**Hand-over after the visit to the hire firm**

They rent fabrication gear to pipe and vessel shops and want 300 bench welding positioners a year. Each is a tilting turntable with a tailstock and a torch stand, and turns pipe stubs and flanges under a fixed torch. Hirers lean on them and bring them back full of spatter and grinding dust.

- Work: 50 kg with the plate upright, its centre 100 mm ahead of the plate. Pipe 20 to 180 mm outside; flanges bored 100 to 250 mm. Up to 250 mm of work stands beyond the grip, its far end pressed with at least 600 N.
- Turning: up to 5 rpm against 90 N m, and 180 N m on starting. It must not run away if the mains fail, nor restart when a stop is released.
- Tilt: plate upright to plate flat, with no more than 70 N of effort. It stays where it is left.
- A 20 mm purge hose passes through the middle of the turntable.
- Torch: barrels of 18 to 34 mm, 2 kg with its cable. Adjustment of 250 mm in height and 200 mm across.
- Weld return: 200 A, to a cable end bolted on with an M10 screw. None of it may pass through bearings or the mains earth. Whatever wears there must change from outside with hand tools.
- Supplies: 220 V single phase; air at 6 bar in 8 mm tube.
- Bench space: 1,450 long, 1,050 wide and 1,000 mm high, with the torch drawn back. Mass at most 110 kg, for the trolley and tail lift.
- Cost to build: 1,800 dollars.

The maker is a sheet-metal and machine shop. Its gear hobber feeds only straight across a blank, and there is 15,000 dollars for patterns and dies.

The designer's answer:

**What the load asks of the tilt axis**

The faceplate's face stands 138 mm ahead of the tilt axis, so the work's moment is 50 x 9.81 x (0.138 + 0.100) = 117 N m. Chuck and plate lie ahead of the axis, motor and gearbox behind. Their balance adds an estimated 33 N m, so the tilt must hold 150 N m.

**A bed that everything slides on**

Tailstock and torch stand must move along the work. A welded steel bed would need long slots milled into it. Two 40 x 80 aluminium profiles, 1,100 long and laid flat at 410 centres, bring their slots with them and save machining cost. The outer slots take the feet and the tailstock, an inner one the torch stand.

The head hangs between two cheeks of 4 mm S235, flanged 23 deep and welded to 35 mm square tubes. These feet reach 245 mm ahead of the tilt axis, and the work's centre lies 238 ahead, so the load stays over them. The axis is 405 above the bench. With the plate flat the motor hangs 249 below the axis, which leaves 156 mm.

Cast cheeks would eat the pattern money. Laser-cut and bent plate needs none.

**Tilting by hand, and staying put**

A plain lever with a clamp loses: 150 N m on a 400 mm lever is 375 N. A second motor costs a gearbox and a driver. I choose a single-start worm, module 2.5, on a sector of a 108-tooth wheel.

- Tooth force: 150 / 0.135 = 1.1 kN.
- With friction of 0.15, the worm needs 1,111 x 0.015 x tan 13.8° = 4.1 N m, or 46 N on a handle at 89 mm radius.
- A quarter turn takes 108 / 4 = 27 turns of the wheel.

The lead angle of 4.8° locks itself in grease. The hobber can't cut a throat, so the phosphor bronze sector is hobbed straight across at the lead angle and lapped in on its steel worm. Two needle thrust bearings in one milled yoke take the worm's push. Two 8 mm pins at 22 mm radius carry the sector's torque, 150 / (2 x 0.022) = 3.4 kN each.

Vibration may still make the worm creep, and a slip would drop the work. With no friction in the teeth, the worm shaft must be held against 150 / 108 = 1.4 N m. A lever on the far cheek therefore presses a brass tip on the shaft, inside a clamp block. 40 N on its 45 mm arm gives 1.8 N m, so the M6 thread presses with 1.8 / (0.2 x 0.006) = 1.5 kN and holds 2 x 0.1 x 1,500 x 0.0075 = 2.2 N m.

Steel trunnions turn in bronze bushes inside closed bosses, which keep grinding dust out at the outer end. An M10 screw in the tilt stop sets the spindle level with the tailstock.

**Turning slowly with a hole through the middle**

The purge hose asks for a hollow spindle, bored 25, so the motor must stand beside it. A NEMA 34 stepper of 4.5 N m drives a 25:1 planetary gearbox. The gearbox alone would ask 180 / 25 = 7.2 N m of the motor. A spur pair of 20 and 85 teeth, module 2, brings the ratio to 106 and moves the motor 105 mm off the axis.

- Motor torque: 180 / 106 = 1.7 N m, about 2 with losses.
- Motor speed: 5 x 106.25 = 531 rpm.
- Gearbox output: 180 x 20 / 85 = 42 N m, against its rated 60.
- A spring-applied brake of 2 N m holds 2 x 106 = 212 N m at the table when the mains fail.

Steps are counted without an encoder, which serves the cost. Two 32009 taper rollers carry the spindle. The front one sees about 490 x (238 - 13) / 77 = 1.4 kN from the work, small for its size. The hub's seat in the case is bored after welding, because welding moves it.

**Gripping pipe and flanges**

Clamping each piece to a plate is slow, and hirers lose chuck keys. The chuck therefore has a scroll turned by two fixed levers. Its three jaws open to 2 x (2 + 101) = 206 mm at the nose. Their high steps grip bores from 82 to 284 mm. The body is sand-cast iron, pocketed behind to save mass. With the chuck off, four slots in the 400 mm faceplate take clamp bolts.

**Pressing on the far end**

Shop air is at hand, so a cylinder replaces a hand screw. A 32 mm bore at 6 bar gives 483 N, too little. A 40 mm bore gives 754 N, about 680 after its seals.

That push stands 349 mm above the tail plate. A bare 6 mm plate would twist 119,000 x 110 / (80,000 x 10,800) = 0.015 rad on each side and lift the point, 141 mm ahead, by about 2 mm. A 2.5 mm channel welded beneath closes the plate to a box between the rails. The live centre, 76 mm across, runs on two 6001 bearings.

**Holding the torch**

A 30 x 4 mm steel tube carries a 20 mm arm, which racks and 12-tooth pinions wind up and down and in and out. Fully out and up, 20 N at the torch bends the arm 0.1 mm and the post another 0.25. The cross clamp, wrist eye, torch holder and its jaw have bores and slots in several directions, so they are investment castings. With the chuck body and the sector, that makes six patterns or dies in all.

**Weld current, mains and air kept apart**

A copper-graphite brush of 25 x 32 mm rubs the faceplate's back: 200 A / 8 cm² = 25 A/cm². Its holder stands on a laminate plate. The brush wears 21 mm, then comes out to the rear once two screws release the spring seat.

A bare cable lug could touch the head case, so a silicone boot covers the bolted joint; its mouth rolls back from the M10 screw. Six rubber buffers, screwed into T-nuts in the lower slots, hold the rails 10 mm off the bench, which may be earthed. With the tailstock pressed on, a little current would stray from the work through centre, frame and bearings. Two collared washers of laminate therefore part the cylinder's nose from the upright.

The control box hangs on four 25 mm insulators, so weld current finds no way through it into the mains earth. The stop button cuts motor and torch trigger with one contact and ends the program with the other. Releasing it starts nothing.

The motor cable hangs in a 16 mm conduit, looped behind the box as slack for the tilt. Air runs through regulator, lever valve and two throttles in 8 mm tube.

**Building and servicing**

Cheeks, head case and tailstock are welded, the case bored, and all painted. The head is then built complete: hub, bearings, spindle, gear and locknut, then the cover with its drive, brush gear, faceplate and chuck. It is hung between the cheeks, and the worm yoke is screwed and pinned on, with the shaft's clamp beside it. The stand goes on the rails, followed by tailstock and torch stand. The box comes last, so it can be unscrewed and swapped whole. Motor, gearbox, rolling bearings, cylinder, valve and all electrics but the relay board are bought.

**Check against the brief**

- 50 kg at 100 mm: the tilt gear holds 150 N m in the sums, but the contact stress in its teeth is open. Self-locking under vibration is to be tested. As a slip would drop the work, the lever on the worm shaft is to be tightened after each tilt. It holds 2.2 N m, where 1.4 is enough even with no friction in the teeth.
- Tilt 0 to 90°: met. Hand force is estimated at 45 to 60 N against 70, to be tested.
- 5 rpm, 90 and 180 N m: gearbox met. Motor torque at 531 rpm and the gears' life are to be tested. The motor's back-EMF there, about 4.5 / (1.41 x 4.2) x 55.6 = 42 V, exceeds the 24 V supply, so its torque curve must show 1 N m at 24 V, or the driver needs 48 V.
- Holding on mains failure: met, 212 N m against 180. No restart: met, as the stop ends the program.
- Pipe and flange range: met, up to 206 outside and 82 to 284 inside. Holding the work at full torque: missed as yet. Grip alone may fall short and is to be tested: 180 N m on a 180 mm pipe needs 180 / (3 x 0.09 x 0.2) = 3.3 kN a jaw, and thinner pipe needs more. For such loads a driver clamped to the work must straddle a jaw and carry the torque both ways, as off-centre work pulls forward in one half of a turn and back in the other; its clamp is still to be sized.
- Work length: met, 310 mm with the ram in and 210 with it out. End force: met, 680 N against 600, for ends bored up to 75 mm; missed for wider pipe, which needs a plate across its end, seated in the bore so that it can't slide off. That plate must suit every bore up to that of 180 mm pipe and be supplied with each machine, at some extra cost.
- Purge hose: met, 25 mm bore.
- Torch: met, 16 to 38 mm barrels, 280 mm of height, 250 across.
- Weld return: met, at 25 A/cm² in the brush, which is rated for 200 A. The bearings and the mains earth stay clear as long as no other earthed metal touches the frame. Whether grinding dust can bridge the washers at the cylinder's nose is to be tested. The brush changes from outside.
- Supplies: met, 220 V at about 1 A, and 6 bar through 8 mm fittings.
- Leaning, spatter and dust: not shown. The hirers must name a leaning load, for which tipping, tilt teeth and torch arm are then worked out. Worm and sector lie open to dust and need a guard.
- Space: met, about 1,280 long with the tailstock right back, 925 wide and 910 high, within 1,450, 1,050 and 1,000.
- Mass: about 99 kg as drawn, against a first estimate of 87. The 11 kg left must also cover the driver, the end plate and the guard, so the full kit is to be weighed.
- Cost, and the six patterns and dies: not costed. Bent plate, bought profile, hand tilt and the open-loop motor serve it. Both must be priced against 1,800 and 15,000 dollars before release.

These weak spots stay open:

- Under full air the tailstock's point rises an estimated 0.55 mm with the ram in and 0.9 with it out. The hirers must say if that will do, or the tail plate and rails be stiffened.
- The conduit bends to about 56 mm radius near 60° of tilt, which is tight; the loop must be lengthened.
- The greased tilt teeth carry an estimated 400 MPa, still to be set against the bronze's limit; if over it, they must be lapped wider.
- The rack screws bear on floors only 1.2 mm thick; their load must be worked out, or the racks deepened.
- The frame has no mains earth, on purpose, so the box must stay closed. The 24 V supply's maker must confirm reinforced insulation from the mains.

I have yet to put the driver, the end plate and the guard into the model that follows. All three hold up its release.

design.py (build123d, millimetres) builds the pieces and their assembly, and ends with product, the parts list, where each made piece names the folder of its shop programs. Its other words: bodies: what moves as one, the first standing still; joins: how the copies of a body hold; joints: a tree, each at 0 in the pose drawn; stops: copies that meet at the end of a range; couples: gears, screws, belts and cables; followers: pushed along until they touch; springs: their two ends; cables: drawn only; order: each copy with the way it comes from, and how far; show: about six seconds of the product at work; carries: the load of its use; yearly: how many are made in a year; spec: the ratings, loads, sizes and flows of such a product; drives: what moves each axis; tools: tool points with their payload; unit: two parts of one bought reducer or screw. Part 1 of 4:

FILE: design.py
"""Bench welding positioner: tilting head with lever chuck, rail bed, air tailstock, torch stand and control box.

x runs across the rails, y along them toward the head, z up; the tilt axis lies at y = 0.
Pieces on the spindle are drawn along their own z, measured forward from the tilt axis.
"""
import math
from functools import cache

from build123d import *


PLATE = 4  # cheeks, head case and upright
SHEET = 1.5  # control box
EDGE = 0.5  # lead-in chamfer
CAST_R = 2  # inside corners of the investment castings
PITCH = {2.5: 0.45, 3: 0.5, 4: 0.7, 5: 0.8, 6: 1, 8: 1.25, 10: 1.5, 12: 1.25}
CLEAR = {2.5: 2.9, 3: 3.4, 4: 4.5, 5: 5.5, 6: 6.6, 8: 9}
TAPPING_PILOT, TAPPING_CLEAR = 2.7, 4

# Bed: 40 x 80 profile, slot 8 at 40 pitch
RAIL_W, RAIL_T, RAIL_L, RAIL_X, RAIL_FRONT = 80, 40, 1100, 205, -743
SLOT_PITCH, SLOT_W, SLOT_LIP, SLOT_DEPTH, RAIL_CORE = 40, 8.2, 4.3, 12.3, 6.8
OUTER_SLOT, INNER_SLOT = RAIL_X + SLOT_PITCH / 2, RAIL_X - SLOT_PITCH / 2
PEG_D, PEG_RIB, PEG_L, PEG_LEAD = RAIL_CORE + 0.04, 1, 10, 1  # the end caps' cross-ribbed pegs as fitted, 7.1 across when new
T_NUT_L = 20
SLOT_STOP_L = 12  # keeps the tailstock on the rails
BUFFER_D, BUFFER_T, BUFFER_STUD, BUFFER_FRONT = 30, 10, 10, -700  # rubber, which keeps the rails off an earthed bench
RAIL_H = BUFFER_T + RAIL_T  # the rails' top above the bench
FOOT, FOOT_WALL, FOOT_TOE, FOOT_L = 35, 2.5, -245, 545
FOOT_PAD, FOOT_PAD_T = 26, 3
FOOT_Y, FOOT_HOLE = FOOT_TOE + FOOT_L / 2, FOOT_L / 2 - 19

# Stand; places on a cheek are (forward, up) from the tilt axis
AXIS_Z, CHEEK_X, LEAN = BUFFER_T + 395, 220, 20
CHEEK_TOP, CHEEK_REAR, CHEEK_BROW, CHEEK_NOSE, CHEEK_FLANGE = 55, -116, 48, (100, -3), 23
CHEEK_FOOT = RAIL_H + FOOT - AXIS_Z
TIE_D, TIES = 20, [(0, -229), (-165, -239)]
BOSS_D, BOSS_T, BOSS_PILOT, BOSS_SCREW_R, BOSS_SCREW_ANGLES = 100, 18, 45, 42.5, (50, 130, 230, 310)
JOURNAL, BUSH_D, BUSH_FLANGE, BOSS_FLOOR = 25, 31, 2, 15.5
STOP_R, STOP_T, STOP_PIN_ANGLES, CHEEK_PIN = (35, 54), 25, (15, 90), 6
TRIM_D, TRIM_L, TRIM_R, TRIM_OFF, TRIM_GAP, TRIM_LUG = 10, 30, 65, 16.5, 3, (75, 16)  # sets the spindle level with the tailstock

# Tilt gear on the far cheek, 108:1, greased; its lead angle of 4.8 degrees locks itself. 150 N m asks 1.1 kN of the teeth and 45 to 60 N of the handle
WORM_M, WORM_D, WORM_L, WORM_HUB, WORM_END, WORM_BORE = 2.5, 30, 40, 23, 38, 15
SECTOR_Z, SECTOR_TEETH, SECTOR_T, SECTOR_HUB, TILT, TILT_BACKLASH = 108, 31, 15, 31, 90, 0.3
SECTOR_WINDOW, SECTOR_SPOKE, SECTOR_PIN = (62, 120), 14, 8
WORM_LEAD, WORM_CD = math.pi * WORM_M, (WORM_D + WORM_M * SECTOR_Z) / 2
WORM_ANGLE = math.degrees(math.atan(WORM_M / WORM_D))
SECTOR_ANGLE, SECTOR_HALF = 270 - LEAN - TILT / 2, 180 * SECTOR_TEETH / SECTOR_Z
WORM_OFF, WORM_PIN, WORM_PIN_AT = 20, 4, 29  # from the cheek; cross pin
THRUST_D, THRUST_CAGE, THRUST_WASHER, WORM_FLOAT = 28, 2, 2.75, 0.1  # AXK 1528 between two LS 1528
BLOCK_X, BLOCK_BRIDGE, BLOCK_T, BLOCK_H, BLOCK_BORE = (-35, 19), -21, 20, 35, 21  # x points from the worm to the tilt axis
BLOCK_SCREW_X, BLOCK_PIN_AT = (-27, 13.5), (-28, 30)
SLEEVE_L, SLEEVE_FLANGE, SLEEVE_FLANGE_T = 20, 27, 3  # sintered bush, ISO 2795
BLOCK_IN = WORM_END + THRUST_CAGE + 2 * THRUST_WASHER + WORM_FLOAT
BLOCK_OUT = BLOCK_IN + BLOCK_T
HOLD_AT, HOLD_T, HOLD_W, HOLD_H, HOLD_SCREW_X, HOLD_L, HOLD_ARM = 94, 20, 50, 32, 17, 20, 45  # clamp on the worm shaft, 2.2 N m where the load asks 1.4
WHEEL_D, WHEEL_RIM, WHEEL_HUB, WHEEL_HUB_L, WHEEL_AT, WHEEL_PIN_AT, SHAFT_FROM = 200, 22, 35, 26, 165, 174, -70  # the rim stands 35 clear of head and cheek
SHAFT_TO = WHEEL_AT + WHEEL_HUB_L

# Head case
CASE_W, CASE_H, CASE_FRONT, CASE_REAR = 360, 260, 35, -60
COVER_T, COVER_GAP, PILLAR_D, PILLAR_SEAT, PILLAR_SPIGOT = 8, 0.8, 18, 12, 3.5  # the spigots locate the cover, and with it pinion and seal
UPPER_PILLAR, LOWER_PILLAR = (155, 108), (100, -108)
COVER_IN = CASE_REAR + COVER_T
PILLAR_L = CASE_FRONT - PLATE - COVER_IN
TRUNNION_D, TRUNNION_T, TRUNNION_SEAT, TRUNNION_SCREW_R = 64, 12.5, 30, 22

# Spindle, in two 32009 taper rollers
BEARING_D, BEARING_BORE, BEARING_W, REAR_CUP, FRONT_CUP = 75, 45, 20, 23, 80
HUB_FROM, HUB_TO, HUB_D, HUB_PILOT, HUB_FLANGE, HUB_FLANGE_T, HUB_SCREW_R = 5, 112, 92, 90, 136, 10, 59
SPINDLE_FROM, SPINDLE_BORE, CONE_SHOULDER, SPINDLE_FLANGE, TABLE_SCREW_R, TABLE_PILOT = -63, 25, 55, 100, 42, 50
TAIL_SEAL, FRONT_SEAL, NUT_THREAD = (35, 47, 6), (72, 85, 8), (40, 1.5)  # the front cone passes through its seal
GEAR_M, GEAR_Z, PINION_Z, BACKLASH, REDUCER_RATIO = 2, 85, 20, 0.15, 25
GEAR_FROM, GEAR_W, GEAR_TO, GEAR_BORE, GEAR_HUB, GEAR_HOLE, GEAR_HOLE_R = -37, 20, -14, 42, 60, 36, 54
KEY_W, KEY_H, KEY_L, KEY_SINK, KEY_AT = 12, 8, 22, 5, -25.5  # DIN 6885 B, square ends
PINION_FROM, PINION_TEETH, PINION_TO, PINION_BORE, PINION_HUB, PINION_SET = -55, -39, -15, 16, 30, -47
PINION_KEY, PINION_KEY_L, PINION_KEY_SINK = 5, 25, 3  # DIN 6885
MOTOR_ANGLE, MOTOR_W, MOTOR_L, MOTOR_CAP, MOTOR_BRAKE, MOTOR_HOLES, MOTOR_PILOT = 145, 86, 114, 11, 34, 69.6, 73  # NEMA 34
REDUCER_L, REDUCER_PILOT, COLLAR_SCREW, GLAND_L = 75, 60, (12, -63), 9

# Faceplate and chuck
TABLE_D, TABLE_BACK, TABLE_FACE, TABLE_RECESS = 400, 126.5, 138, 2  # ground from 12 mm plate
TABLE_SLOT_W, TABLE_SLOT = 10, (82, 126)  # nuts behind the slots pass inside the brush
CHUCK_D, CHUCK_BORE, CHUCK_HUB, CHUCK_BACK, CHUCK_FACE, CHUCK_SCREW_R = 300, 100, 140, 158, 177, 60
LAND_TOP, LAND_W, LAND_BASE, CHUCK_SCREW_SEAT = 184, 50, 64, 168
RING_AT, RING_T, RING_ROOT = 138.2, 3.1, 135.2  # groove for a snap ring DIN 5417 SP140
POCKET_R, POCKET_FLOOR, POCKET_RIB, POCKET_DRAFT = (80, 141), 168, 48, 2  # cast into the back
SCROLL_D, SCROLL_BOSS, SCROLL_FROM, SCROLL_BACK, SCROLL_FLOOR, SCROLL_TOP = 290, 149, 141.3, 145, 153.3, 157.9
SCROLL_PITCH, SPIRAL_R, SPIRAL_ARCS = 12.7, 77, 30
LEVER_W, LEVER_T, LEVER_R, LEVER_AT = 24, 8, 210, 143  # the open jaws pass over the levers, whose fillet weld on that side has a leg of 2 at most
JAW_W, JAW_NOSE, JAW_STEP, JAW_END, JAW_LOW, JAW_HIGH, JAW_HOLES = 20, 2, 41, 107, 193, 213, (54, 77)
JAW_NECK, JAW_GROOVE, JAW_BASE, JAW_TEETH, JAW_TOOTH, JAW_PLAY = 12, (167, 175), 158.2, 153.6, 6, 0.1
JAW_ANGLE, LEVER_ANGLE, JAW_OPEN, JAW_TRAVEL = 62, 32, 1, 100

# Weld return; places are (x, y) on top of the case
BRUSH_X, BRUSH_W, BRUSH_H, BRUSH_BACK, BRUSH_PLAY = -40, 25, 32, -21, 0.2  # section to IEC 60136
INSULATOR_W, INSULATOR_T, INSULATOR_Y, INSULATOR_SCREWS = 120, 6, (-85, -5), [(-46, -20), (46, -20)]
HOLDER_W, HOLDER_H, HOLDER_Y, HOLDER_ROOF, HOLDER_SILL, HOLDER_SCREW_X = 40, 38, (-115, 13), -53, 5.5, 16.4
HOLDER_SCREWS = [(way * HOLDER_SCREW_X, y) for way in (-1, 1) for y in (-78, -60)]
SEAT_T, SEAT_H, SEAT_STEM, SEAT_GUIDE_L = 8, 26, 18, 30  # it comes off to change the brush
SPRING_D, SPRING_WIRE, SPRING_FREE = 15, 1.4, 65  # 43 N on a new brush, 20 N on a worn one
SPRING_L = HOLDER_Y[1] - SEAT_T - BRUSH_BACK
LEAD_D, LEAD_AT, LEAD_OUT, LUG_AT, LUG_RISE, LUG_GRIP = 8, (-28, BRUSH_H / 2), 25.5, (0, 72, 35), 8, 16
BRUSH_WEAR = LEAD_AT[0] - LEAD_D / 2 - HOLDER_ROOF

# Tailstock
TAIL_Y, TAIL_W, TAIL_L, TAIL_T, TAIL_BEND, TAIL_SCREW, TAIL_SKIRT, TAIL_SKIRT_H = -539, 484, 150, 6, 9, 57, 310, 29  # the bend's radius and the skirt's depth
BRACE_L, BRACE_W, BRACE_H, BRACE_T = 326, 116, 35, 2.5  # closes the plate to a box from rail to rail
UPRIGHT_Y, UPRIGHT_W, UPRIGHT_TOP, UPRIGHT_KNEE, UPRIGHT_DEEP, UPRIGHT_NARROW = -495, 110, 36, BUFFER_T + 160, 98, 26
UPRIGHT_FOOT = RAIL_H + TAIL_T - AXIS_Z
NOSE_D, CYLINDER_L, STROKE, ROD_END, ROD_THREAD, PORTS = 30, 211, 100, 27, 16, (19, 198)  # 40 bore, M30 x 2 nose
NOSE_PAD, NOSE_PAD_D, NOSE_COLLAR = 2, 56, 33  # laminate on both sides of the upright, which keeps weld current out of the frame
CENTRE_D, CENTRE_BACK, CENTRE_RIM, CENTRE_BORE, CENTRE_SEAT = 76, 26, 13, 28, 30  # from the rod's shoulder
AXLE_HUB, AXLE_FLATS, AXLE_D, CENTRE_BEARING_W = 17, 15, 12, 8  # the hub is slim enough for the cone's circlip and its pliers
PORT_D, PORT_PITCH = 9.7, 0.907  # G1/8
VALVE_AT, VALVE_T, VALVE_W, VALVE_H, VALVE_SCREWS = (-545, BUFFER_T + 147), 22, 35, 42, [(-11, 0), (8, 7.5)]  # the screws pass between the ports
REGULATOR_AT, REGULATOR_SCREWS = (-528, BUFFER_T + 150), [(-16, 18), (16, 18)]

# Torch stand
POST_X, POST_Y, POST_D, POST_L, POST_WALL = 245, -399, 30, 850, 4
BASE_W, BASE_T, BASE_IN, BASE_OUT, BASE_SLOT, BASE_SLOT_Y = 106, 8, 237, 30, (-218, -50), 34
SOCKET_D, SOCKET_H, SOCKET_SCREW_R, SOCKET_WING = 52, 45, 20.5, 30
ARM_Z, ARM_OFF, ARM_D, ARM_FROM, ARM_L, EYE_X = BUFFER_T + 580, 47, 20, 158, 360, 135
RACK_M, RACK_L, RACK_W, RACK_H, RACK_SCREW_TEETH, RACK_FLOOR = 1, 330, 8, 6, 19, 1.2
RACK_SCREWS = [(k - 2.5) * RACK_SCREW_TEETH * math.pi * RACK_M for k in range(6)]
POST_FLAT, ARM_FLAT, POST_RACK_Z, ARM_RACK_X = 14.4, 9.1, BUFFER_T + 575, 352
FEED_Z, FEED_SHIFT, FEED_W, FEED_D, FEED_BOSS, FEED_BOSS_L, FEED_BUSH = 12, 0.3, 10, 8, 24, 22, 15
FEED_END, FEED_SET, FEED_PINION_X, KNOB_FROM, FEED_BACKLASH, FEED_TAP = 36, 31, -30, 25.2, 0.08, 7
FEED_CD = RACK_H - RACK_M + RACK_M * (FEED_Z / 2 + FEED_SHIFT)
SLEEVE_D, SLEEVE_H, LUG_X, LUG_W, CLAMP_SCREW_X, CLAMP_SET_Z, SLIT = 44, 48, -38, 20, -29, 17, 2
BARREL_D, BARREL_X, LOCKS_X, LOCK_BOSS, RACK_PLAY = 32, (-42, 30), (-12, 21), 22, 0.3
LIFT, FEED, STOP_SCREW_ANGLE = (-150, 130), (-20, 230), 50
LIFT_KNOB, FEED_KNOB = (56, 58, 72), (40, KNOB_FROM, 41)  # diameter, rim from, rim to
EYE_D, EYE_W, EYE_SPIGOT, EYE_PIN, EYE_PIN_D, EYE_LUG_ANGLE, EYE_LUG_R, EYE_SCREW_R = 42, 18, 15, 7, 4, 125, 36, 28
SHANK_D, SHANK_BORE, SHANK_L, NECK_D, NECK_END, WRIST = 30, 22, 16, 38, 54, 35
# Torch clamp for barrels of 16 to 38; places are (across, along the shank)
VEE_W, VEE_X, VEE_FROM, VEE_AT, VEE_TO, VEE_HALF, VEE_ANGLE, VEE_RIB = 32, (-32, 35), 66, 78, 98, 22, 120, (2, 6)
HINGE_AT, HINGE_R, BOLT_AT, FORK_W, FORK_PIN = (-33, 108), 7, (28, 84), 8.4, 6
CAP_TO, CAP_END, CAP_TOE_R, CAP_SLOT, CAP_PAD = 114, 39, 8, 21, [(-14, 100), (6, 92.5), (18, VEE_TO)]  # the nut rocks on the round toe
SWING_BOLT_L = 80  # eye bolt DIN 444

# Control box; places on its walls are (forward, up) from the middle, on its panels (across, up)
BOX_SPACER_D, BOX_SPACER_L, BOX_SPACER_TAP = 22, 25, 10  # insulators, which keep weld current out of the mains earth
BOX_X, BOX_Y, BOX_Z, BOX_W, BOX_L, BOX_H = CHEEK_X + PLATE + BOX_SPACER_L, 49, BUFFER_T + 267, 135, 340, 230
BOX_LIP, FRONT_FLANGE, REAR_FLANGE, BOX_SCREW_Z, BOX_SCREW_Y = 20, 54, 24, 92, (128, -156)
BOX_MOUNTS = [(-10, -145), (-150, -145), (-40, -195), (-180, -195)]  # on the cheek
LOUVRE, LOUVRE_Y, LOUVRE_TOP, LOUVRE_PITCH, LOUVRE_ROWS = (54, 10, 3.5), (-72, 84), 53, 17, 8
HANDLE_Y, HANDLE_SPAN, HANDLE_L, HANDLE_W, HANDLE_H = 12, 120, 146, 28, 38
SWITCH_HOLE, SOCKET_HOLE = 12.2, 16.2
LAMP_AT, POWER_AT, WELD_AT, STOP_AT = (42, 92), (-42, 92), (42, 47), (-42, 47)
STOP_ROWS = (2.3, -2.3)  # the tabs of its two contacts
CONTROLLER_AT, CONTROLLER_BEZEL, CONTROLLER_CUT = (0, -50), (78, 68, 10), (62, 58)
CONTROLLER_SCREWS = [(x, y) for x in (-35, 35) for y in (-24, 24)]
SOCKETS_AT, INLET_AT, INLET_CUT, INLET_SCREW, EARTH_AT = [(20, -40), (20, 10), (-25, 10)], (-25, -50), (28, 48), 19, (-25, -92)
SUPPLY_AT, SUPPLY_SCREWS = (-20, 68), [(-60, 0), (60, 0)]  # on the floor
DRIVER_AT, DRIVER_SCREWS, DRIVER_FOOT = (30, 55), [(-56, 0), (56, 0)], 4
TRAY_STUD, FRONT_STUD, COVER_STUD = (-50, -60), (5, 30), (9, HANDLE_Y + HANDLE_SPAN / 2 - 8)  # earth; on the wall, on a flange, under the handle
BOARD_AT, BOARD_L, BOARD_W, BOARD_HOLES = (-95, 55), 90, 52, [(x, y) for x in (-41, 41) for y in (-22, 22)]
BOARD_TERMINAL_Y, TERMINAL_PITCH, STRIP_PITCH = -19, 5, 9
BOARD_TERMINALS = {"supply": (31, ["VIN", "GND"]), "controller": (13, ["ARC", "RELEASE", "START", "GND"]), "trigger": (-5, ["TRIG_A", "TRIG_B"]),
                   "pedal": (-18, ["PEDAL", "GND"]), "brake": (-31, ["+24V", "BRAKE"])}  # middle of each block, and its nets toward +x
TERMINAL_AT, TERMINAL_SCREWS = (95, 68), [(0, -32), (0, 32)]  # on the floor

UP, DOWN = (Align.CENTER, Align.CENTER, Align.MIN), (Align.CENTER, Align.CENTER, Align.MAX)


def polar(r, angle):
    return r * math.cos(math.radians(angle)), r * math.sin(math.radians(angle))


def bolt_circle(r, count, start=0):
    return [polar(r, start + 360 * k / count) for k in range(count)]


def corners(x, y):
    return [(-x, -y), (x, -y), (x, y), (-x, y)]


def shifted(points, by):
    return [(x + by[0], y + by[1]) for x, y in points]


def contour(start, steps, edge=EDGE, inside=False):
    """Corners (radius, z) of turned steps (diameter, z where it ends), each outer corner chamfered."""
    way, points = -1 if inside else 1, []
    radii = [1e3 * inside, *(d / 2 for d, _ in steps), 1e3 * inside]
    for k, (z0, z1) in enumerate(zip([start, *(z for _, z in steps)], (z for _, z in steps)), 1):
        r = radii[k]
        first, last = (max(min(edge, 0.5 * way * (r - radii[j]), 0.4 * (z1 - z0)), 0) for j in (k - 1, k + 1))
        points += [(r - way * first, z0), (r, z0 + first)] if first else [(r, z0)]
        points += [(r, z1 - last), (r - way * last, z1)] if last else [(r, z1)]
    return points


def half_section(points):
    with BuildSketch(Plane.XZ) as section:
        Polygon(*points, align=None)
    return section.sketch


def turned(start, outside, inside=None, edge=EDGE):
    """Half section of a turned piece."""
    bore = contour(start, inside, edge, True) if inside else [(0, start), (0, outside[-1][1])]
    return half_section(contour(start, outside, edge) + bore[::-1])


def holes(points, d, depth=None, plane=Plane.XY):
    """Round holes from a plane downward; without a depth, right through."""
    with Locations(plane), Locations(*points):
        Cylinder(d / 2, depth, align=DOWN, mode=Mode.SUBTRACT) if depth else Hole(d / 2)


def lead_ins(points, d, plane):
    """Chamfers at the mouths of holes in a plane."""
    with Locations(plane), Locations(*points):
        Cone(d / 2, d / 2 + EDGE, EDGE, align=DOWN, mode=Mode.SUBTRACT)


def blind_holes(points, d, depth, plane):
    """Drilled or reamed holes from a plane downward, with the drill's point."""
    with BuildPart() as hole:
        revolve(half_section([(0, 0), (d / 2, 0), (d / 2, -depth), (0, -depth - 0.3 * d)]), Axis.Z)
    with Locations(plane), Locations(*points):
        add(hole.part, mode=Mode.SUBTRACT)


def drilled_depth(d, depth):
    return depth + 2.5 * PITCH[d]


def tapped_holes(points, d, depth, plane):
    """Blind threads from a plane downward, with the tap drill's run-out and point."""
    core, floor = (d - PITCH[d]) / 2, -drilled_depth(d, depth)
    with BuildPart() as hole:
        revolve(half_section([(0, 0), (d / 2, 0), (d / 2, -depth), (core, -depth), (core, floor), (0, floor - 0.364 * core)]), Axis.Z)
    with Locations(plane), Locations(*points):
        add(hole.part, mode=Mode.SUBTRACT)


def below(z):
    """A face that looks down."""
    return Plane((0, 0, z), (1, 0, 0), (0, 0, -1))


def facing(origin, normal):
    return Plane(origin, z_dir=normal)


def flange_plane(a, b, t, r=None):
    """Outer face of a flange bent up from the edge a-b: x along the bend, y up from the plate's underside."""
    along = (Vector(b) - Vector(a)).normalized()
    out = Vector(along.Y, -along.X)
    return Plane(Vector(a) + out * (t + (r or t)), along, out)


def flange(a, b, t, height, taper=(), r=None):
    """A square bend of inside radius r (else t) and its leg; the plate lies left of a-b. taper: corners of the leg's edge, from b back to a."""
    face, length, outer = flange_plane(a, b, t, r), (Vector(b) - Vector(a)).length, t + (r or t)
    with BuildPart() as leg:
        with BuildSketch(face.offset(-outer)):
            Rectangle(length, t, align=Align.MIN)
        revolve(axis=Axis(Vector(a) + Vector(0, 0, outer), -face.x_dir), revolution_arc=90)
        with BuildSketch(face):
            Polygon((0, outer), (length, outer), *(taper or [(length, height), (0, height)]), align=None)
        extrude(amount=-t)
    return leg.part


def gear_outline(m, teeth, backlash, shift=0.0):
    """Involute teeth of 20 degrees, the first on +x."""
    r, alpha = m * teeth / 2, math.radians(20)
    base, root, tip = r * math.cos(alpha), r + m * (shift - 1.25), r + m * (shift + 1)
    involute = lambda a: math.tan(a) - a
    width = lambda q: math.degrees((m * (math.pi / 2 + 2 * shift * math.tan(alpha)) - backlash) / (2 * r) + involute(alpha) - involute(math.acos(min(base / q, 1))))
    low, step, edges = max(base, root), 360 / teeth, []
    radii = (low, (low + tip) / 2, tip)
    for k in range(teeth):
        rise, fall = ([polar(q, k * step + side * width(q)) for q in radii] for side in (-1, 1))
        foot, heel, toe = polar(root, k * step - width(low)), polar(root, k * step + width(low)), polar(root, (k + 1) * step - width(low))
        edges += [Edge.make_three_point_arc(*rise), Edge.make_line(rise[2], fall[2]), Edge.make_three_point_arc(*fall), Edge.make_line(heel, toe)]
        edges += [Edge.make_line(foot, rise[0]), Edge.make_line(fall[0], heel)] if low > root else []
    face = Face(Wire(edges))
    return face if face.normal_at().Z > 0 else -face


def keyway(width, to):
    with BuildSketch() as way:
        Rectangle(to, width, align=(Align.MIN, Align.CENTER))
    return way.sketch


# ---------------------------------------------------------------- Bed and stand


def rail_section():
    half, lip = SLOT_W / 2, SLOT_LIP
    slot = [(half, 0), (half, -lip), (10, -lip), (10, -7), (4.5, -SLOT_DEPTH)]
    with BuildSketch() as section:
        RectangleRounded(RAIL_W, RAIL_T, 3)
        mouths = [Location((x, way * RAIL_T / 2), 90 - 90 * way) for x in (-SLOT_PITCH / 2, SLOT_PITCH / 2) for way in (1, -1)]
        with Locations(*mouths, *(Location((way * RAIL_W / 2, 0), -90 * way) for way in (1, -1))):
            Polygon(*((-x, y) for x, y in slot), *slot[::-1], align=None, mode=Mode.SUBTRACT)
        with GridLocations(SLOT_PITCH, 1, 2, 1):
            Circle(RAIL_CORE / 2, mode=Mode.SUBTRACT)
        Polygon((-7.5, -17.5), (7.5, -17.5), (7.5, -11.5), (13.5, -5), (13.5, 5), (7.5, 11.5), (7.5, 17.5), (-7.5, 17.5), (-7.5, 11.5), (-13.5, 5), (-13.5, -5), (-7.5, -11.5), align=None, mode=Mode.SUBTRACT)
        with Locations(*corners(RAIL_W / 2 - 5, RAIL_T / 2 - 5)):
            RectangleRounded(5.5, 5.5, 1, mode=Mode.SUBTRACT)
    return section.sketch


def make_rail():
    with BuildPart() as rail:
        extrude(rail_section(), RAIL_L)
    return rail.part


def make_foot():
    with BuildPart() as foot:
        with BuildSketch(Plane.XZ):
            RectangleRounded(FOOT, FOOT, FOOT_WALL)
            Rectangle(FOOT - 2 * FOOT_WALL, FOOT - 2 * FOOT_WALL, mode=Mode.SUBTRACT)
        extrude(amount=FOOT_L / 2, both=True)
        for way in (1, -1):
            split(bisect_by=facing((0, way * (FOOT_L - FOOT) / 2, 0), (0, way, 1)), keep=Keep.BOTTOM)
        holes([(0, -FOOT_HOLE), (0, FOOT_HOLE)], CLEAR[8], FOOT / 2, below(-FOOT / 2))
    return foot.part


def make_foot_pad():
    with BuildPart() as pad:
        with BuildSketch():
            RectangleRounded(FOOT_PAD, FOOT_PAD, 3)
        extrude(amount=FOOT_PAD_T)
        holes([(0, 0)], CLEAR[8])
    return pad.part


BOSS_SCREWS = [polar(BOSS_SCREW_R, a) for a in BOSS_SCREW_ANGLES]
STOP_SCREWS, STOP_FACES = BOSS_SCREWS[:2], (SECTOR_ANGLE + SECTOR_HALF + TILT - 360, SECTOR_ANGLE - SECTOR_HALF)
STOP_PINS = [polar(sum(STOP_R) / 2, a) for a in STOP_PIN_ANGLES]
BLOCK_TAPS = [(x, way * (BLOCK_IN + BLOCK_T / 2)) for x in BLOCK_SCREW_X for way in (1, -1)]
BLOCK_PIN_HOLES = [(BLOCK_PIN_AT[0], way * BLOCK_PIN_AT[1]) for way in (1, -1)]
HOLD_TAPS = [(way * HOLD_SCREW_X, HOLD_AT) for way in (1, -1)]
BLOCK_SCREWS, BLOCK_PINS, HOLD_HOLES = ([shifted([polar(z, 180 - LEAN)], polar(WORM_CD - x, 270 - LEAN))[0] for x, z in points] for points in (BLOCK_TAPS + HOLD_TAPS, BLOCK_PIN_HOLES, [(0, HOLD_AT)]))


def cheek_plate():
    slope = math.tan(math.radians(LEAN))
    top, heel = (CHEEK_REAR, CHEEK_TOP), (CHEEK_REAR - slope * (CHEEK_TOP - CHEEK_FOOT), CHEEK_FOOT)
    toe = (CHEEK_NOSE[0] - slope * (CHEEK_NOSE[1] - CHEEK_FOOT), CHEEK_FOOT)
    with BuildPart() as cheek:
        with BuildSketch():
            Polygon(heel, toe, CHEEK_NOSE, (CHEEK_BROW, CHEEK_TOP), top, align=None)
        extrude(amount=PLATE)
        add(flange(top, heel, PLATE, CHEEK_FLANGE))
        add(flange(shifted([toe], polar(PLATE, 90 - LEAN))[0], CHEEK_NOSE, PLATE, CHEEK_FLANGE))
        holes([(0, 0)], BOSS_PILOT + 0.2)
        holes(BOSS_SCREWS, CLEAR[8])
        holes(TIES, CLEAR[8])
    return cheek.part


def make_near_cheek():
    with BuildPart() as cheek:
        add(cheek_plate())
        holes(BOX_MOUNTS, CLEAR[6])
    return cheek.part


def make_far_cheek():
    with BuildPart() as cheek:
        add(cheek_plate())
        holes(BLOCK_SCREWS + HOLD_HOLES, CLEAR[6])
        holes(BLOCK_PINS + STOP_PINS, CHEEK_PIN)
        mirror(about=Plane.YZ, mode=Mode.REPLACE)
    return cheek.part


ROD_TAP = 16


def make_tie_rod():
    with BuildPart() as rod:
        Cylinder(TIE_D / 2, 2 * CHEEK_X, align=UP)
        tapped_holes([(0, 0)], 8, ROD_TAP, Plane.XY.offset(2 * CHEEK_X))
        tapped_holes([(0, 0)], 8, ROD_TAP, below(0))
    return rod.part


BOSS = (-PLATE, [(BOSS_PILOT, 0), (BOSS_D, BOSS_T)], None, 1)
BOSS_TAP, OILER_TAP, OIL_WAY = 11.5, 8, 3


def make_pivot_boss():
    with BuildPart() as boss:
        revolve(turned(*BOSS), Axis.Z)
        holes([(0, 0)], BUSH_D, PLATE + BOSS_FLOOR, below(-PLATE))
        lead_ins([(0, 0)], BUSH_D, below(-PLATE))
        tapped_holes([(x, -y) for x, y in BOSS_SCREWS], 8, BOSS_TAP, below(0))
        top = facing((0, BOSS_D / 2, BOSS_T / 2), (0, 1, 0))
        tapped_holes([(0, 0)], 6, OILER_TAP, top)
        holes([(0, 0)], OIL_WAY, BOSS_D / 2, top)
    return boss.part


TRIM = Plane.XY.rotated((0, 0, STOP_FACES[1]))  # x runs out along the sector's edge, y into the sector
TRIM_FACE = facing(TRIM.from_local_coords((TRIM_R, -TRIM_GAP - TRIM_LUG[1], TRIM_OFF)), -TRIM.y_dir)


def make_tilt_stop():
    """An arc round the far pivot; the sector meets its plain end at full tilt, and the screw in its lug with the spindle level."""
    inner, outer = STOP_R
    with BuildPart() as stop:
        with BuildSketch(Plane.XZ.rotated((0, 0, STOP_FACES[0]))):
            with Locations((inner, 0)):
                Rectangle(outer - inner, STOP_T, align=Align.MIN)
        revolve(axis=Axis.Z, revolution_arc=STOP_FACES[1] - STOP_FACES[0])
        with Locations(TRIM), Locations((inner, -TRIM_GAP)):
            Box(TRIM_LUG[0] - inner, TRIM_LUG[1], STOP_T, align=(Align.MIN, Align.MAX, Align.MIN))
            with Locations((-1, 0)):
                Box(outer, 2 * TRIM_GAP, STOP_T, align=Align.MIN, mode=Mode.SUBTRACT)
        holes(STOP_SCREWS, CLEAR[8])
        holes(STOP_PINS, CHEEK_PIN)
        holes([(0, 0)], TRIM_D, TRIM_LUG[1], TRIM_FACE)
    return stop.part


BUSH = (-PLATE - BUSH_FLANGE, [(BUSH_D + 7, -PLATE), (BUSH_D + 0.05, BOSS_FLOOR - 0.5)], [(JOURNAL, BOSS_FLOOR - 0.5)])


def make_pivot_bush():
    with BuildPart() as bush:
        revolve(turned(*BUSH), Axis.Z)
        holes([(0, 0)], OIL_WAY + 1, BUSH_D / 2, facing((0, BUSH_D / 2 + 1, BOSS_T / 2), (0, 1, 0)))
    return bush.part


GAP = CHEEK_X - CASE_W / 2
TRUNNION = (-PLATE, [(JOURNAL, 0), (TRUNNION_D, TRUNNION_T), (TRUNNION_SEAT, GAP - BUSH_FLANGE - 0.4), (JOURNAL - 0.1, GAP + PLATE + BOSS_FLOOR - 1.5)], None, 0.8)
TRUNNION_SCREWS, SECTOR_SCREWS, SECTOR_PINS = bolt_circle(TRUNNION_SCREW_R, 4, 45), bolt_circle(TRUNNION_SCREW_R, 2), bolt_circle(TRUNNION_SCREW_R, 2, 90)


def make_trunnion():
    with BuildPart() as trunnion:
        revolve(turned(*TRUNNION), Axis.Z)
        holes(TRUNNION_SCREWS + SECTOR_SCREWS, 8)
        holes(SECTOR_PINS, SECTOR_PIN)
    return trunnion.part


def sector_fan(radius):
    with BuildSketch() as fan:
        Circle(radius)
        Polygon((0, 0), polar(3 * radius, -SECTOR_HALF), polar(3 * radius, SECTOR_HALF), align=None, mode=Mode.INTERSECT)
    return fan.sketch


def sector_blank(tip=WORM_M * (SECTOR_Z / 2 + 1)):
    with BuildSketch() as blank:
        add(sector_fan(tip))
        Circle(SECTOR_HUB)
        fillet(blank.vertices().filter_by_position(Axis.X, 0, SECTOR_HUB - 1), 4.2)
    return blank.sketch


def sector_windows():
    inner, outer = SECTOR_WINDOW
    with BuildSketch() as windows:
        with Locations((SECTOR_SPOKE / math.sin(math.radians(SECTOR_HALF)), 0)):
            add(sector_fan(2 * outer))
        Circle(outer, mode=Mode.INTERSECT)
        Circle(inner, mode=Mode.SUBTRACT)
        Rectangle(3 * outer, SECTOR_SPOKE, mode=Mode.SUBTRACT)
        fillet(windows.vertices(), 8)
    return windows.sketch


SECTOR_HOLES, SECTOR_PIN_HOLES = (bolt_circle(TRUNNION_SCREW_R, 2, a - SECTOR_ANGLE) for a in (0, 90))
SPOKE_HOLES = [(sum(SECTOR_WINDOW) / 2, 0), *(shifted([polar(sum(SECTOR_WINDOW) / 2, way * SECTOR_HALF)], polar(SECTOR_SPOKE / 2, way * (SECTOR_HALF - 90)))[0] for way in (1, -1))]  # hold it on the mill


def make_tilt_sector():
    """Hobbed straight across, then lapped in on its worm to a bearing 4 wide (0.05 deep, 400 MPa at rated load), in place of a throat"""
    twist = math.degrees(SECTOR_T / 2 * math.tan(math.radians(WORM_ANGLE)) / (WORM_M * SECTOR_Z / 2))
    wheel = gear_outline(WORM_M, SECTOR_Z, TILT_BACKLASH)
    with BuildPart() as sector:
        add(Solid.make_loft([wheel.outer_wire().moved(Location((0, 0, way * SECTOR_T / 2), (0, 0, way * twist))) for way in (-1, 1)], ruled=True))
        extrude(sector_blank(WORM_M * SECTOR_Z), SECTOR_T, both=True, mode=Mode.INTERSECT)
        extrude(sector_windows(), SECTOR_T, both=True, mode=Mode.SUBTRACT)
        holes([(0, 0)], TRUNNION_SEAT + 0.05)
        lead_ins([(0, 0)], TRUNNION_SEAT + 0.05, Plane.XY.offset(SECTOR_T / 2))
        holes(SECTOR_HOLES, CLEAR[8])
        holes(SECTOR_PIN_HOLES, SECTOR_PIN)
        holes(SPOKE_HOLES, CLEAR[5])
    return sector.part


WORM = (-WORM_END, [(WORM_HUB, -WORM_L / 2), (WORM_D + 2 * WORM_M, WORM_L / 2), (WORM_HUB, WORM_END)], [(WORM_BORE, WORM_END)])
WORM_ROOT = WORM_D - 2.5 * WORM_M


def worm_gap(r):
    """Width of the thread's groove at radius r."""
    return WORM_LEAD / 2 + 2 * (r - WORM_D / 2) * math.tan(math.radians(20))


def make_worm():
    root, tip = WORM_ROOT / 2, WORM_D / 2 + WORM_M + 0.5
    groove = half_section([(root, -worm_gap(root) / 2), (tip, -worm_gap(tip) / 2), (tip, worm_gap(tip) / 2), (root, worm_gap(root) / 2)])
    with BuildPart() as turn:
        with BuildLine() as path:
            Helix(WORM_LEAD, WORM_LEAD, WORM_D / 2)
        sweep(groove, path.line, is_frenet=True)
    with BuildPart() as worm:
        revolve(turned(*WORM), Axis.Z)
        for k in range(-4, 4):
            with Locations((0, 0, (k + 0.5) * WORM_LEAD)):
                add(turn.part, mode=Mode.SUBTRACT)
        holes([(0, 0)], WORM_PIN, plane=facing((0, 0, WORM_PIN_AT), (1, 0, 0)))
    return worm.part


WORM_SHAFT_D = WORM_BORE - 0.04


def make_worm_shaft():
    with BuildPart() as shaft:
        revolve(turned(SHAFT_FROM, [(WORM_SHAFT_D, SHAFT_TO)], edge=1), Axis.Z)
        for z in (WORM_PIN_AT, WHEEL_PIN_AT):
            holes([(0, 0)], WORM_PIN, plane=facing((0, 0, z), (1, 0, 0)))
    return shaft.part


BLOCK_TAP, BLOCK_PIN_DEPTH, BLOCK_SEAT = 10, 14, Plane.ZX.offset(WORM_OFF)


def block_opening():
    with BuildSketch() as opening:
        with Locations((0, BLOCK_BRIDGE)):
            RectangleRounded(2 * BLOCK_IN, BLOCK_X[1] - BLOCK_BRIDGE + 14, 6.5, align=(Align.CENTER, Align.MIN))
    return opening.sketch


def make_worm_block():
    """A yoke that carries both ends of the worm; its two bores are reamed in line."""
    with BuildPart() as block:
        with BuildSketch(BLOCK_SEAT):
            with Locations((0, BLOCK_X[0])):
                Rectangle(2 * BLOCK_OUT, BLOCK_X[1] - BLOCK_X[0], align=(Align.CENTER, Align.MIN))
            add(block_opening(), mode=Mode.SUBTRACT)
        extrude(amount=-BLOCK_H)
        holes([(0, 0)], BLOCK_BORE)
        for end in (Plane.XY.offset(BLOCK_OUT), below(-BLOCK_OUT)):
            lead_ins([(0, 0)], BLOCK_BORE, end)
        tapped_holes([(z, x) for x, z in BLOCK_TAPS], 6, BLOCK_TAP, BLOCK_SEAT)
        blind_holes([(z, x) for x, z in BLOCK_PIN_HOLES], CHEEK_PIN, BLOCK_PIN_DEPTH, BLOCK_SEAT)
    return block.part


def make_shaft_clamp():
    """Takes the push of the lever that holds the worm shaft; lined up on the shaft before its screws are tightened."""
    with BuildPart() as clamp:
        with BuildSketch(BLOCK_SEAT):
            with Locations((HOLD_AT, 0)):
                Rectangle(HOLD_T, HOLD_W)
        extrude(amount=-HOLD_H)
        holes([(0, 0)], WORM_BORE + 0.1, plane=Plane.XY.offset(HOLD_AT))
        tapped_holes([(z, x) for x, z in HOLD_TAPS], 6, BLOCK_TAP, BLOCK_SEAT)
        holes([(HOLD_AT, 0)], 6, WORM_OFF, BLOCK_SEAT)
    return clamp.part


# ---------------------------------------------------------------- Head

PILLARS, HUB_SCREWS = [(way * x, y) for x, y in (LOWER_PILLAR, UPPER_PILLAR) for way in (-1, 1)], bolt_circle(HUB_SCREW_R, 6)
MOTOR_AT, REDUCER_SCREWS = polar(GEAR_M * (GEAR_Z + PINION_Z) / 2, MOTOR_ANGLE), corners(MOTOR_HOLES / 2, MOTOR_HOLES / 2)
HUB_SEAT, SHELL_PINS = HUB_PILOT + 0.05, [facing((-CASE_W / 2, y, CASE_FRONT), (-1, 0, 0)) for _, y in SECTOR_PINS]


def make_head_shell():
    x, y = CASE_W / 2 - 2 * PLATE, CASE_H / 2
    with BuildPart() as shell:
        Box(2 * x, CASE_H, PLATE, align=UP)
        for a, b in (((x, -y), (x, y)), ((-x, y), (-x, -y))):
            add(flange(a, b, PLATE, CASE_FRONT - CASE_REAR))
            holes([(y, CASE_FRONT)], JOURNAL + 0.2, PLATE, flange_plane(a, b, PLATE))
            holes(shifted(TRUNNION_SCREWS, (y, CASE_FRONT)), CLEAR[8], PLATE, flange_plane(a, b, PLATE))
        for seat in SHELL_PINS:
            holes([(0, 0)], SECTOR_PIN, PLATE, seat)
        holes([(0, 0)], HUB_SEAT)
        lead_ins([(0, 0)], HUB_SEAT, below(0))
        holes(PILLARS, PILLAR_SEAT)
        holes(HUB_SCREWS, CLEAR[8])
    return shell.part


def make_head_bottom():
    with BuildPart() as plate:
        with BuildSketch() as outline:
            with Locations((0, -CASE_REAR)):
                Rectangle(CASE_W - 2 * PLATE, CASE_FRONT - PLATE - CASE_REAR, align=(Align.CENTER, Align.MAX))
            fillet(outline.vertices().group_by(Axis.Y)[0], PLATE + 0.5)
        extrude(amount=PLATE)
    return plate.part


INSULATOR_HOLES, CLINCH_D = shifted(INSULATOR_SCREWS, (BRUSH_X, 0)), 8.7


def make_head_top():
    with BuildPart() as plate:
        add(make_head_bottom())
        holes(INSULATOR_HOLES, CLINCH_D)
    return plate.part


PILLAR = (-PILLAR_SPIGOT, [(PILLAR_SEAT - 0.03, 0), (PILLAR_D, PILLAR_L), (PILLAR_SEAT - 0.03, PILLAR_L + PILLAR_SPIGOT)])


def make_pillar():
    with BuildPart() as pillar:
        revolve(turned(*PILLAR), Axis.Z)
        for end in (Plane.XY.offset(PILLAR_L + PILLAR_SPIGOT), below(-PILLAR_SPIGOT)):
            tapped_holes([(0, 0)], 8, ROD_TAP, end)
    return pillar.part


SEAL_SHOULDER, REDUCER_SEAT, COVER_SEAT = TAIL_SEAL[0] + 5, REDUCER_PILOT + 0.02, PILLAR_SPIGOT + 0.5


def make_rear_cover():
    with BuildPart() as cover:
        with BuildSketch():
            RectangleRounded(CASE_W - 2 * (PLATE + COVER_GAP), CASE_H - 2 * (PLATE + COVER_GAP), 5)
        extrude(amount=COVER_T)
        holes([(0, 0)], SEAL_SHOULDER)
        holes([(0, 0)], *TAIL_SEAL[1:], below(0))
        lead_ins([(0, 0)], TAIL_SEAL[1], below(0))
        holes([MOTOR_AT], REDUCER_SEAT)
        lead_ins([(MOTOR_AT[0], -MOTOR_AT[1])], REDUCER_SEAT, below(0))
        holes(shifted(REDUCER_SCREWS, MOTOR_AT), CLEAR[6])
        holes(PILLARS, CLEAR[8])
        holes(PILLARS, PILLAR_SEAT, COVER_SEAT, Plane.XY.offset(COVER_T))
        lead_ins(PILLARS, PILLAR_SEAT, Plane.XY.offset(COVER_T))
    return cover.part


HUB = (HUB_FROM, [(HUB_PILOT, CASE_FRONT), (HUB_FLANGE, CASE_FRONT + HUB_FLANGE_T), (HUB_D, HUB_TO)],
       [(BEARING_D - 0.03, REAR_CUP), (BEARING_D - 9, FRONT_CUP), (BEARING_D - 0.03, HUB_TO - FRONT_SEAL[2]), (FRONT_SEAL[1] - 0.03, HUB_TO)], 1)


def make_bearing_hub():
    with BuildPart() as hub:
        revolve(turned(*HUB), Axis.Z)
        holes(HUB_SCREWS, 8)
    return hub.part


NUT_L = 11
NUT_FROM, NUT_TO = GEAR_FROM - NUT_L - 1, GEAR_FROM - 2
SPINDLE = (SPINDLE_FROM, [(TAIL_SEAL[0], NUT_FROM), (NUT_THREAD[0], NUT_TO), (NUT_THREAD[0] - 2.5, GEAR_FROM + 1), (GEAR_BORE - 0.05, REAR_CUP - BEARING_W + 1),
                          (BEARING_BORE - 0.02, REAR_CUP + 2), (BEARING_BORE - 1.5, FRONT_CUP - 1), (BEARING_BORE + 0.02, FRONT_CUP + BEARING_W),  # the rear cone slides, the front one is pressed on
                          (CONE_SHOULDER, FRONT_CUP + BEARING_W + 2), (FRONT_SEAL[0], HUB_TO + 4), (SPINDLE_FLANGE, TABLE_BACK), (TABLE_PILOT - 0.04, TABLE_BACK + 8)],
           [(SPINDLE_BORE, TABLE_BACK + 8)], 0.8)
TABLE_SCREWS, CHUCK_SCREWS = bolt_circle(TABLE_SCREW_R, 6, 30), bolt_circle(CHUCK_SCREW_R, 3, 60)


def make_spindle():
    with BuildPart() as spindle:
        revolve(turned(*SPINDLE), Axis.Z)
        with BuildSketch(Plane.YZ.offset(GEAR_BORE / 2 - KEY_SINK)):
            with Locations((0, KEY_AT)):
                SlotCenterToCenter(KEY_L, KEY_W, rotation=90)
        extrude(amount=KEY_H, mode=Mode.SUBTRACT)
        holes(TABLE_SCREWS, 8)
    return spindle.part


SPACER = (GEAR_TO, [(GEAR_BORE + 12, REAR_CUP - BEARING_W)], [(GEAR_BORE + 0.2, REAR_CUP - BEARING_W)])


def make_spacer():
    with BuildPart() as spacer:
        revolve(turned(*SPACER), Axis.Z)
    return spacer.part


GEAR = (GEAR_FROM, [(GEAR_M * (GEAR_Z + 2), GEAR_FROM + GEAR_W), (GEAR_HUB, GEAR_TO)], [(GEAR_BORE, GEAR_TO)])
GEAR_HOLES, GEAR_KEYWAY = bolt_circle(GEAR_HOLE_R, 6, 30), GEAR_BORE / 2 + KEY_H - KEY_SINK + 0.3


def make_spindle_gear():
    with BuildPart() as gear:
        revolve(turned(*GEAR), Axis.Z)
        extrude(gear_outline(GEAR_M, GEAR_Z, BACKLASH), GEAR_FROM - 1, mode=Mode.INTERSECT)
        extrude(keyway(KEY_W, GEAR_KEYWAY), GEAR_FROM, mode=Mode.SUBTRACT)
        holes(GEAR_HOLES, GEAR_HOLE)
    return gear.part


PINION = (PINION_FROM, [(PINION_HUB, PINION_TEETH), (GEAR_M * (PINION_Z + 2), PINION_TO)], [(PINION_BORE + 0.02, PINION_TO)])
PINION_KEYWAY = PINION_BORE / 2 + PINION_KEY - PINION_KEY_SINK + 0.3


def make_pinion():
    with BuildPart() as pinion:
        revolve(turned(*PINION), Axis.Z)
        extrude(gear_outline(GEAR_M, PINION_Z, BACKLASH), PINION_FROM - 1, mode=Mode.INTERSECT)
        extrude(keyway(PINION_KEY, PINION_KEYWAY), PINION_FROM, mode=Mode.SUBTRACT)
        holes([(0, 0)], 6, PINION_HUB / 2, facing((0, PINION_HUB / 2, PINION_SET), (0, 1, 0)))
    return pinion.part


TABLE_SINK, TABLE_RECESS_D = 18, CHUCK_HUB + 0.12


def make_faceplate():
    with BuildPart() as plate:
        revolve(turned(TABLE_BACK, [(TABLE_D, TABLE_FACE)], [(TABLE_PILOT, TABLE_FACE)], 1), Axis.Z)
        holes([(0, 0)], TABLE_RECESS_D, TABLE_RECESS, Plane.XY.offset(TABLE_FACE))
        with Locations(Plane.XY.offset(TABLE_FACE - TABLE_RECESS)), Locations(*TABLE_SCREWS):
            CounterSinkHole(CLEAR[8] / 2, TABLE_SINK / 2, counter_sink_angle=90)
        holes(CHUCK_SCREWS, 8, 2 * TABLE_FACE, Plane.XY.offset(TABLE_FACE))
        with BuildSketch(Plane.XY.offset(TABLE_BACK)):
            with PolarLocations(sum(TABLE_SLOT) / 2, 4):
                SlotCenterToCenter(TABLE_SLOT[1] - TABLE_SLOT[0], TABLE_SLOT_W)
        extrude(amount=TABLE_FACE - TABLE_BACK, mode=Mode.SUBTRACT)
    return plate.part


CHUCK_FOOT, NOTCH_FLOOR = TABLE_FACE - TABLE_RECESS, JAW_TEETH - 0.6
GUIDE_W, GUIDE_GAP, GUIDE_RIB = JAW_W + 2 * JAW_PLAY, JAW_NECK + 0.4, (JAW_GROOVE[0] + JAW_PLAY, JAW_GROOVE[1] - JAW_PLAY)


def chuck_lands(stock=0.0):
    """The three raised guideways; stock: what the casting carries on top of them."""
    with BuildPart() as land:
        with BuildSketch(Plane.YZ.offset(CHUCK_BORE / 4)):
            Polygon((-LAND_BASE / 2, CHUCK_FACE), (LAND_BASE / 2, CHUCK_FACE), (LAND_W / 2 - stock, LAND_TOP + stock), (stock - LAND_W / 2, LAND_TOP + stock), align=None)
        extrude(amount=CHUCK_D / 2)
    return [land.part.rotate(Axis.Z, a) for a in (0, 120, 240)]


def chuck_pockets():
    (inner, outer), rib, back = POCKET_R, POCKET_RIB / 2, CHUCK_BACK - 5
    with BuildPart() as pockets:
        revolve(half_section([(inner, back), (outer, back), (outer - POCKET_DRAFT, POCKET_FLOOR), (inner + POCKET_DRAFT, POCKET_FLOOR)]), Axis.Z)
        for a in (0, 120, 240):
            with BuildSketch(Plane.YZ.rotated((0, 0, a))):
                Polygon((-rib, back), (rib, back), (rib + POCKET_DRAFT, POCKET_FLOOR), (-rib - POCKET_DRAFT, POCKET_FLOOR), align=None)
            extrude(amount=CHUCK_D, mode=Mode.SUBTRACT)
        fillet([edge for edge in pockets.edges() if edge.center().Z > back + 1], 3)
    return pockets.part

def make_chuck_body():
    hub, root, bore, rim = CHUCK_HUB / 2, RING_ROOT / 2, CHUCK_BORE / 2, CHUCK_D / 2
    guide = [(GUIDE_W / 2, NOTCH_FLOOR), (GUIDE_W / 2, GUIDE_RIB[0]), (GUIDE_GAP / 2, GUIDE_RIB[0]), (GUIDE_GAP / 2, GUIDE_RIB[1]), (GUIDE_W / 2, GUIDE_RIB[1]), (GUIDE_W / 2, LAND_TOP)]
    with BuildPart() as body:
        with Locations((0, 0, CHUCK_FOOT)):
            Cylinder(rim, CHUCK_FACE - CHUCK_FOOT, align=UP)
        add(chuck_lands())
        revolve(half_section([(bore, CHUCK_FOOT), (hub - EDGE, CHUCK_FOOT), (hub, CHUCK_FOOT + EDGE), (hub, RING_AT), (root, RING_AT), (root, RING_AT + RING_T), (hub, RING_AT + RING_T),
                              (hub, CHUCK_BACK), (rim, CHUCK_BACK), (rim, LAND_TOP), (bore, LAND_TOP)]), Axis.Z, mode=Mode.INTERSECT)
        add(chuck_pockets(), mode=Mode.SUBTRACT)
        for a in (0, 120, 240):
            with BuildSketch(Plane.YZ.rotated((0, 0, a)).offset(bore / 2)):
                Polygon(*guide, *((-y, z) for y, z in guide[::-1]), align=None)
            extrude(amount=rim, mode=Mode.SUBTRACT)
        holes(CHUCK_SCREWS, CLEAR[8], LAND_TOP, Plane.XY.offset(LAND_TOP))
        holes(CHUCK_SCREWS, 14, LAND_TOP - CHUCK_SCREW_SEAT, Plane.XY.offset(LAND_TOP))
    return body.part


def spiral_ridge():
    """The scroll's thread: arcs of 60 degrees about the corners of a hexagon one pitch round, with round ends."""
    side, half, last = SCROLL_PITCH / 6, SCROLL_PITCH / 4, SPIRAL_ARCS - 1
    on = lambda k, off, turn: Vector(polar(side, 60 * k)) + Vector(polar(SPIRAL_R + k * side + off, 60 * k - 90 + turn))
    with BuildSketch() as ridge:
        with BuildLine():
            for k in range(SPIRAL_ARCS):
                for off in (-half, half):
                    ThreePointArc(on(k, off, -30), on(k, off, 0), on(k, off, 30))
            for k, turn in ((0, -30), (last, 30)):
                ThreePointArc(on(k, -half, turn), on(k, 0, turn) + Vector(polar(half, 60 * k - 90 + 4 * turn)), on(k, half, turn))
        make_face()
    return ridge.sketch


SCROLL_RING = (SCROLL_FROM, [(SCROLL_BOSS, SCROLL_BACK), (SCROLL_D, SCROLL_TOP)], [(CHUCK_HUB + 0.15, SCROLL_TOP)])


def make_scroll():
    with BuildPart() as scroll:
        revolve(turned(*SCROLL_RING), Axis.Z)
        split(bisect_by=Plane.XY.offset(SCROLL_FLOOR), keep=Keep.BOTTOM)
        extrude(spiral_ridge().moved(Pos(0, 0, SCROLL_FLOOR)), SCROLL_TOP - SCROLL_FLOOR, dir=(0, 0, 1))
    return scroll.part


def make_chuck_lever():
    with BuildPart() as lever:
        with BuildSketch():
            SlotOverall(2 * LEVER_R, LEVER_W)
            Circle(SCROLL_D / 2, mode=Mode.SUBTRACT)
            split(bisect_by=Plane.YZ)
        extrude(amount=LEVER_T)
    return lever.part


def jaw_outline(end=JAW_END):
    """Plan of a jaw whose nose bevels meet on the spindle axis, out to a convex end."""
    with BuildSketch() as plan:
        with Locations((JAW_NOSE, 0)):
            Rectangle(end, JAW_W, align=(Align.MIN, Align.CENTER))
        Polygon((0, 0), polar(3 * end, -60), polar(3 * end, 60), align=None, mode=Mode.INTERSECT)
        Circle(end, mode=Mode.INTERSECT)
    return plan.sketch


def jaw_teeth(number):
    """Teeth that fit the scroll at any radius: rounder than its first turn outside, flatter than its last inside."""
    groove = SPIRAL_R + SCROLL_PITCH * ((120 * number - LEVER_ANGLE + 90) / 360 + 0.5) - JAW_OPEN
    first, lead, tight, wide = 13 + (groove - 13) % SCROLL_PITCH, SCROLL_PITCH / (2 * math.pi), CHUCK_HUB / 2, CHUCK_D / 2
    with BuildSketch() as teeth:
        for k in reversed(range(int((JAW_END - JAW_TOOTH / 2 - 1 - first) / SCROLL_PITCH) + 1)):
            r = first + k * SCROLL_PITCH
            with Locations((r + JAW_TOOTH / 2 - tight, lead)):
                Circle(tight)
            with Locations((r - JAW_TOOTH / 2 - wide, lead)):
                Circle(wide, mode=Mode.SUBTRACT)
        add(jaw_outline(), mode=Mode.INTERSECT)
    return teeth.sketch


JAW_TAP = 10


def jaw(number):
    with BuildPart() as body:
        extrude(jaw_outline().moved(Pos(0, 0, JAW_BASE)), JAW_LOW - JAW_BASE, dir=(0, 0, 1))
        extrude(jaw_outline(JAW_STEP).moved(Pos(0, 0, JAW_LOW)), JAW_HIGH - JAW_LOW, dir=(0, 0, 1))
        extrude(jaw_teeth(number).moved(Pos(0, 0, JAW_TEETH)), JAW_BASE - JAW_TEETH, dir=(0, 0, 1))
        with Locations(*((0, way * (JAW_NECK + JAW_W) / 2, JAW_GROOVE[0]) for way in (1, -1))):
            Box(3 * JAW_END, JAW_W, JAW_GROOVE[1] - JAW_GROOVE[0], align=UP, mode=Mode.SUBTRACT)
        tapped_holes([(x, 0) for x in JAW_HOLES], 6, JAW_TAP, Plane.XY.offset(JAW_LOW))
    return body.part


def make_first_jaw():
    return jaw(0)


def make_second_jaw():
    return jaw(1)


def make_third_jaw():
    return jaw(2)


INSULATOR_SINK = 10  # across, which keeps the holder's screws off the case


def make_insulator():
    with BuildPart() as plate:
        with Locations((0, sum(INSULATOR_Y) / 2)):
            Box(INSULATOR_W, INSULATOR_Y[1] - INSULATOR_Y[0], INSULATOR_T, align=UP)
        holes(INSULATOR_SCREWS, CLEAR[6])
        with Locations(below(0)), Locations(*((x, -y) for x, y in HOLDER_SCREWS)):
            CounterSinkHole(CLEAR[3] / 2, INSULATOR_SINK / 2, counter_sink_angle=90)
    return plate.part


HOLDER_TAP, CHANNEL_W = 9, BRUSH_W + 2 * BRUSH_PLAY
SEAT_Y = HOLDER_Y[1] - SEAT_T / 2
SEAT_SCREWS = [(way * HOLDER_SCREW_X, SEAT_Y) for way in (-1, 1)]


def make_brush_holder():
    """A tunnel with two sills behind it; the brush with its leads slides in between them from the rear."""
    front, back = HOLDER_Y
    with BuildPart() as holder:
        with Locations((0, (front + back) / 2)):
            Box(HOLDER_W, back - front, HOLDER_H, align=UP)
            Box(CHANNEL_W, back - front, BRUSH_H + 2 * BRUSH_PLAY, align=UP, mode=Mode.SUBTRACT)
        with Locations((0, HOLDER_ROOF, HOLDER_SILL)):
            Box(HOLDER_W, back - HOLDER_ROOF, HOLDER_H, align=(Align.CENTER, Align.MIN, Align.MIN), mode=Mode.SUBTRACT)
        tapped_holes([(x, -y) for x, y in HOLDER_SCREWS], 3, HOLDER_TAP, below(0))
        holes(SEAT_SCREWS, 3)
    return holder.part


def seat_outline():
    with BuildSketch() as seat:
        with Locations((0, SEAT_H)):
            Rectangle(HOLDER_W, SEAT_H - HOLDER_SILL, align=(Align.CENTER, Align.MAX))
            Rectangle(SEAT_STEM, SEAT_H, align=(Align.CENTER, Align.MAX))
        fillet(seat.vertices().group_by(Axis.Y)[1].sort_by(Axis.X)[1:3], 3.2)
    return seat.sketch


def make_spring_seat():
    with BuildPart() as seat:
        extrude(seat_outline(), SEAT_T)
        holes([(0, BRUSH_H / 2)], 5)
        holes([(x, -SEAT_T / 2) for x, _ in SEAT_SCREWS], CLEAR[3], plane=Plane((0, SEAT_H, 0), (1, 0, 0), (0, 1, 0)))
    return seat.part


def make_brush_spring():
    with BuildPart() as spring:
        Cylinder(SPRING_D / 2, SPRING_L, align=UP)
        holes([(0, 0)], SPRING_D - 2 * SPRING_WIRE)
    return spring.part


# ---------------------------------------------------------------- Tailstock

TAIL_SCREWS = corners(OUTER_SLOT, TAIL_SCREW)


def make_tail_plate():
    x, y = TAIL_SKIRT / 2, TAIL_L / 2
    with BuildPart() as plate:
        with BuildSketch():
            RectangleRounded(TAIL_W, TAIL_L, 8)
        extrude(amount=TAIL_T)
        add([flange(a, b, TAIL_T, TAIL_SKIRT_H, r=TAIL_BEND) for a, b in (((-x, -y), (x, -y)), ((x, y), (-x, y)))])
        holes(TAIL_SCREWS, CLEAR[8])
    return plate.part


def make_tail_brace():
    x, y = BRACE_L / 2, BRACE_W / 2 - 2 * BRACE_T
    with BuildPart() as brace:
        Box(BRACE_L, 2 * y, BRACE_T, align=UP)
        add([flange(a, b, BRACE_T, BRACE_H) for a, b in (((-x, -y), (x, -y)), ((x, y), (-x, y)))])
    return brace.part


VALVE_HOLES = [(-UPRIGHT_W / 2, z - AXIS_Z, UPRIGHT_Y - y) for y, z in shifted(VALVE_SCREWS, VALVE_AT)]
REGULATOR_HOLES = [(UPRIGHT_W / 2, z - AXIS_Z, UPRIGHT_Y - y) for y, z in shifted(REGULATOR_SCREWS, REGULATOR_AT)]
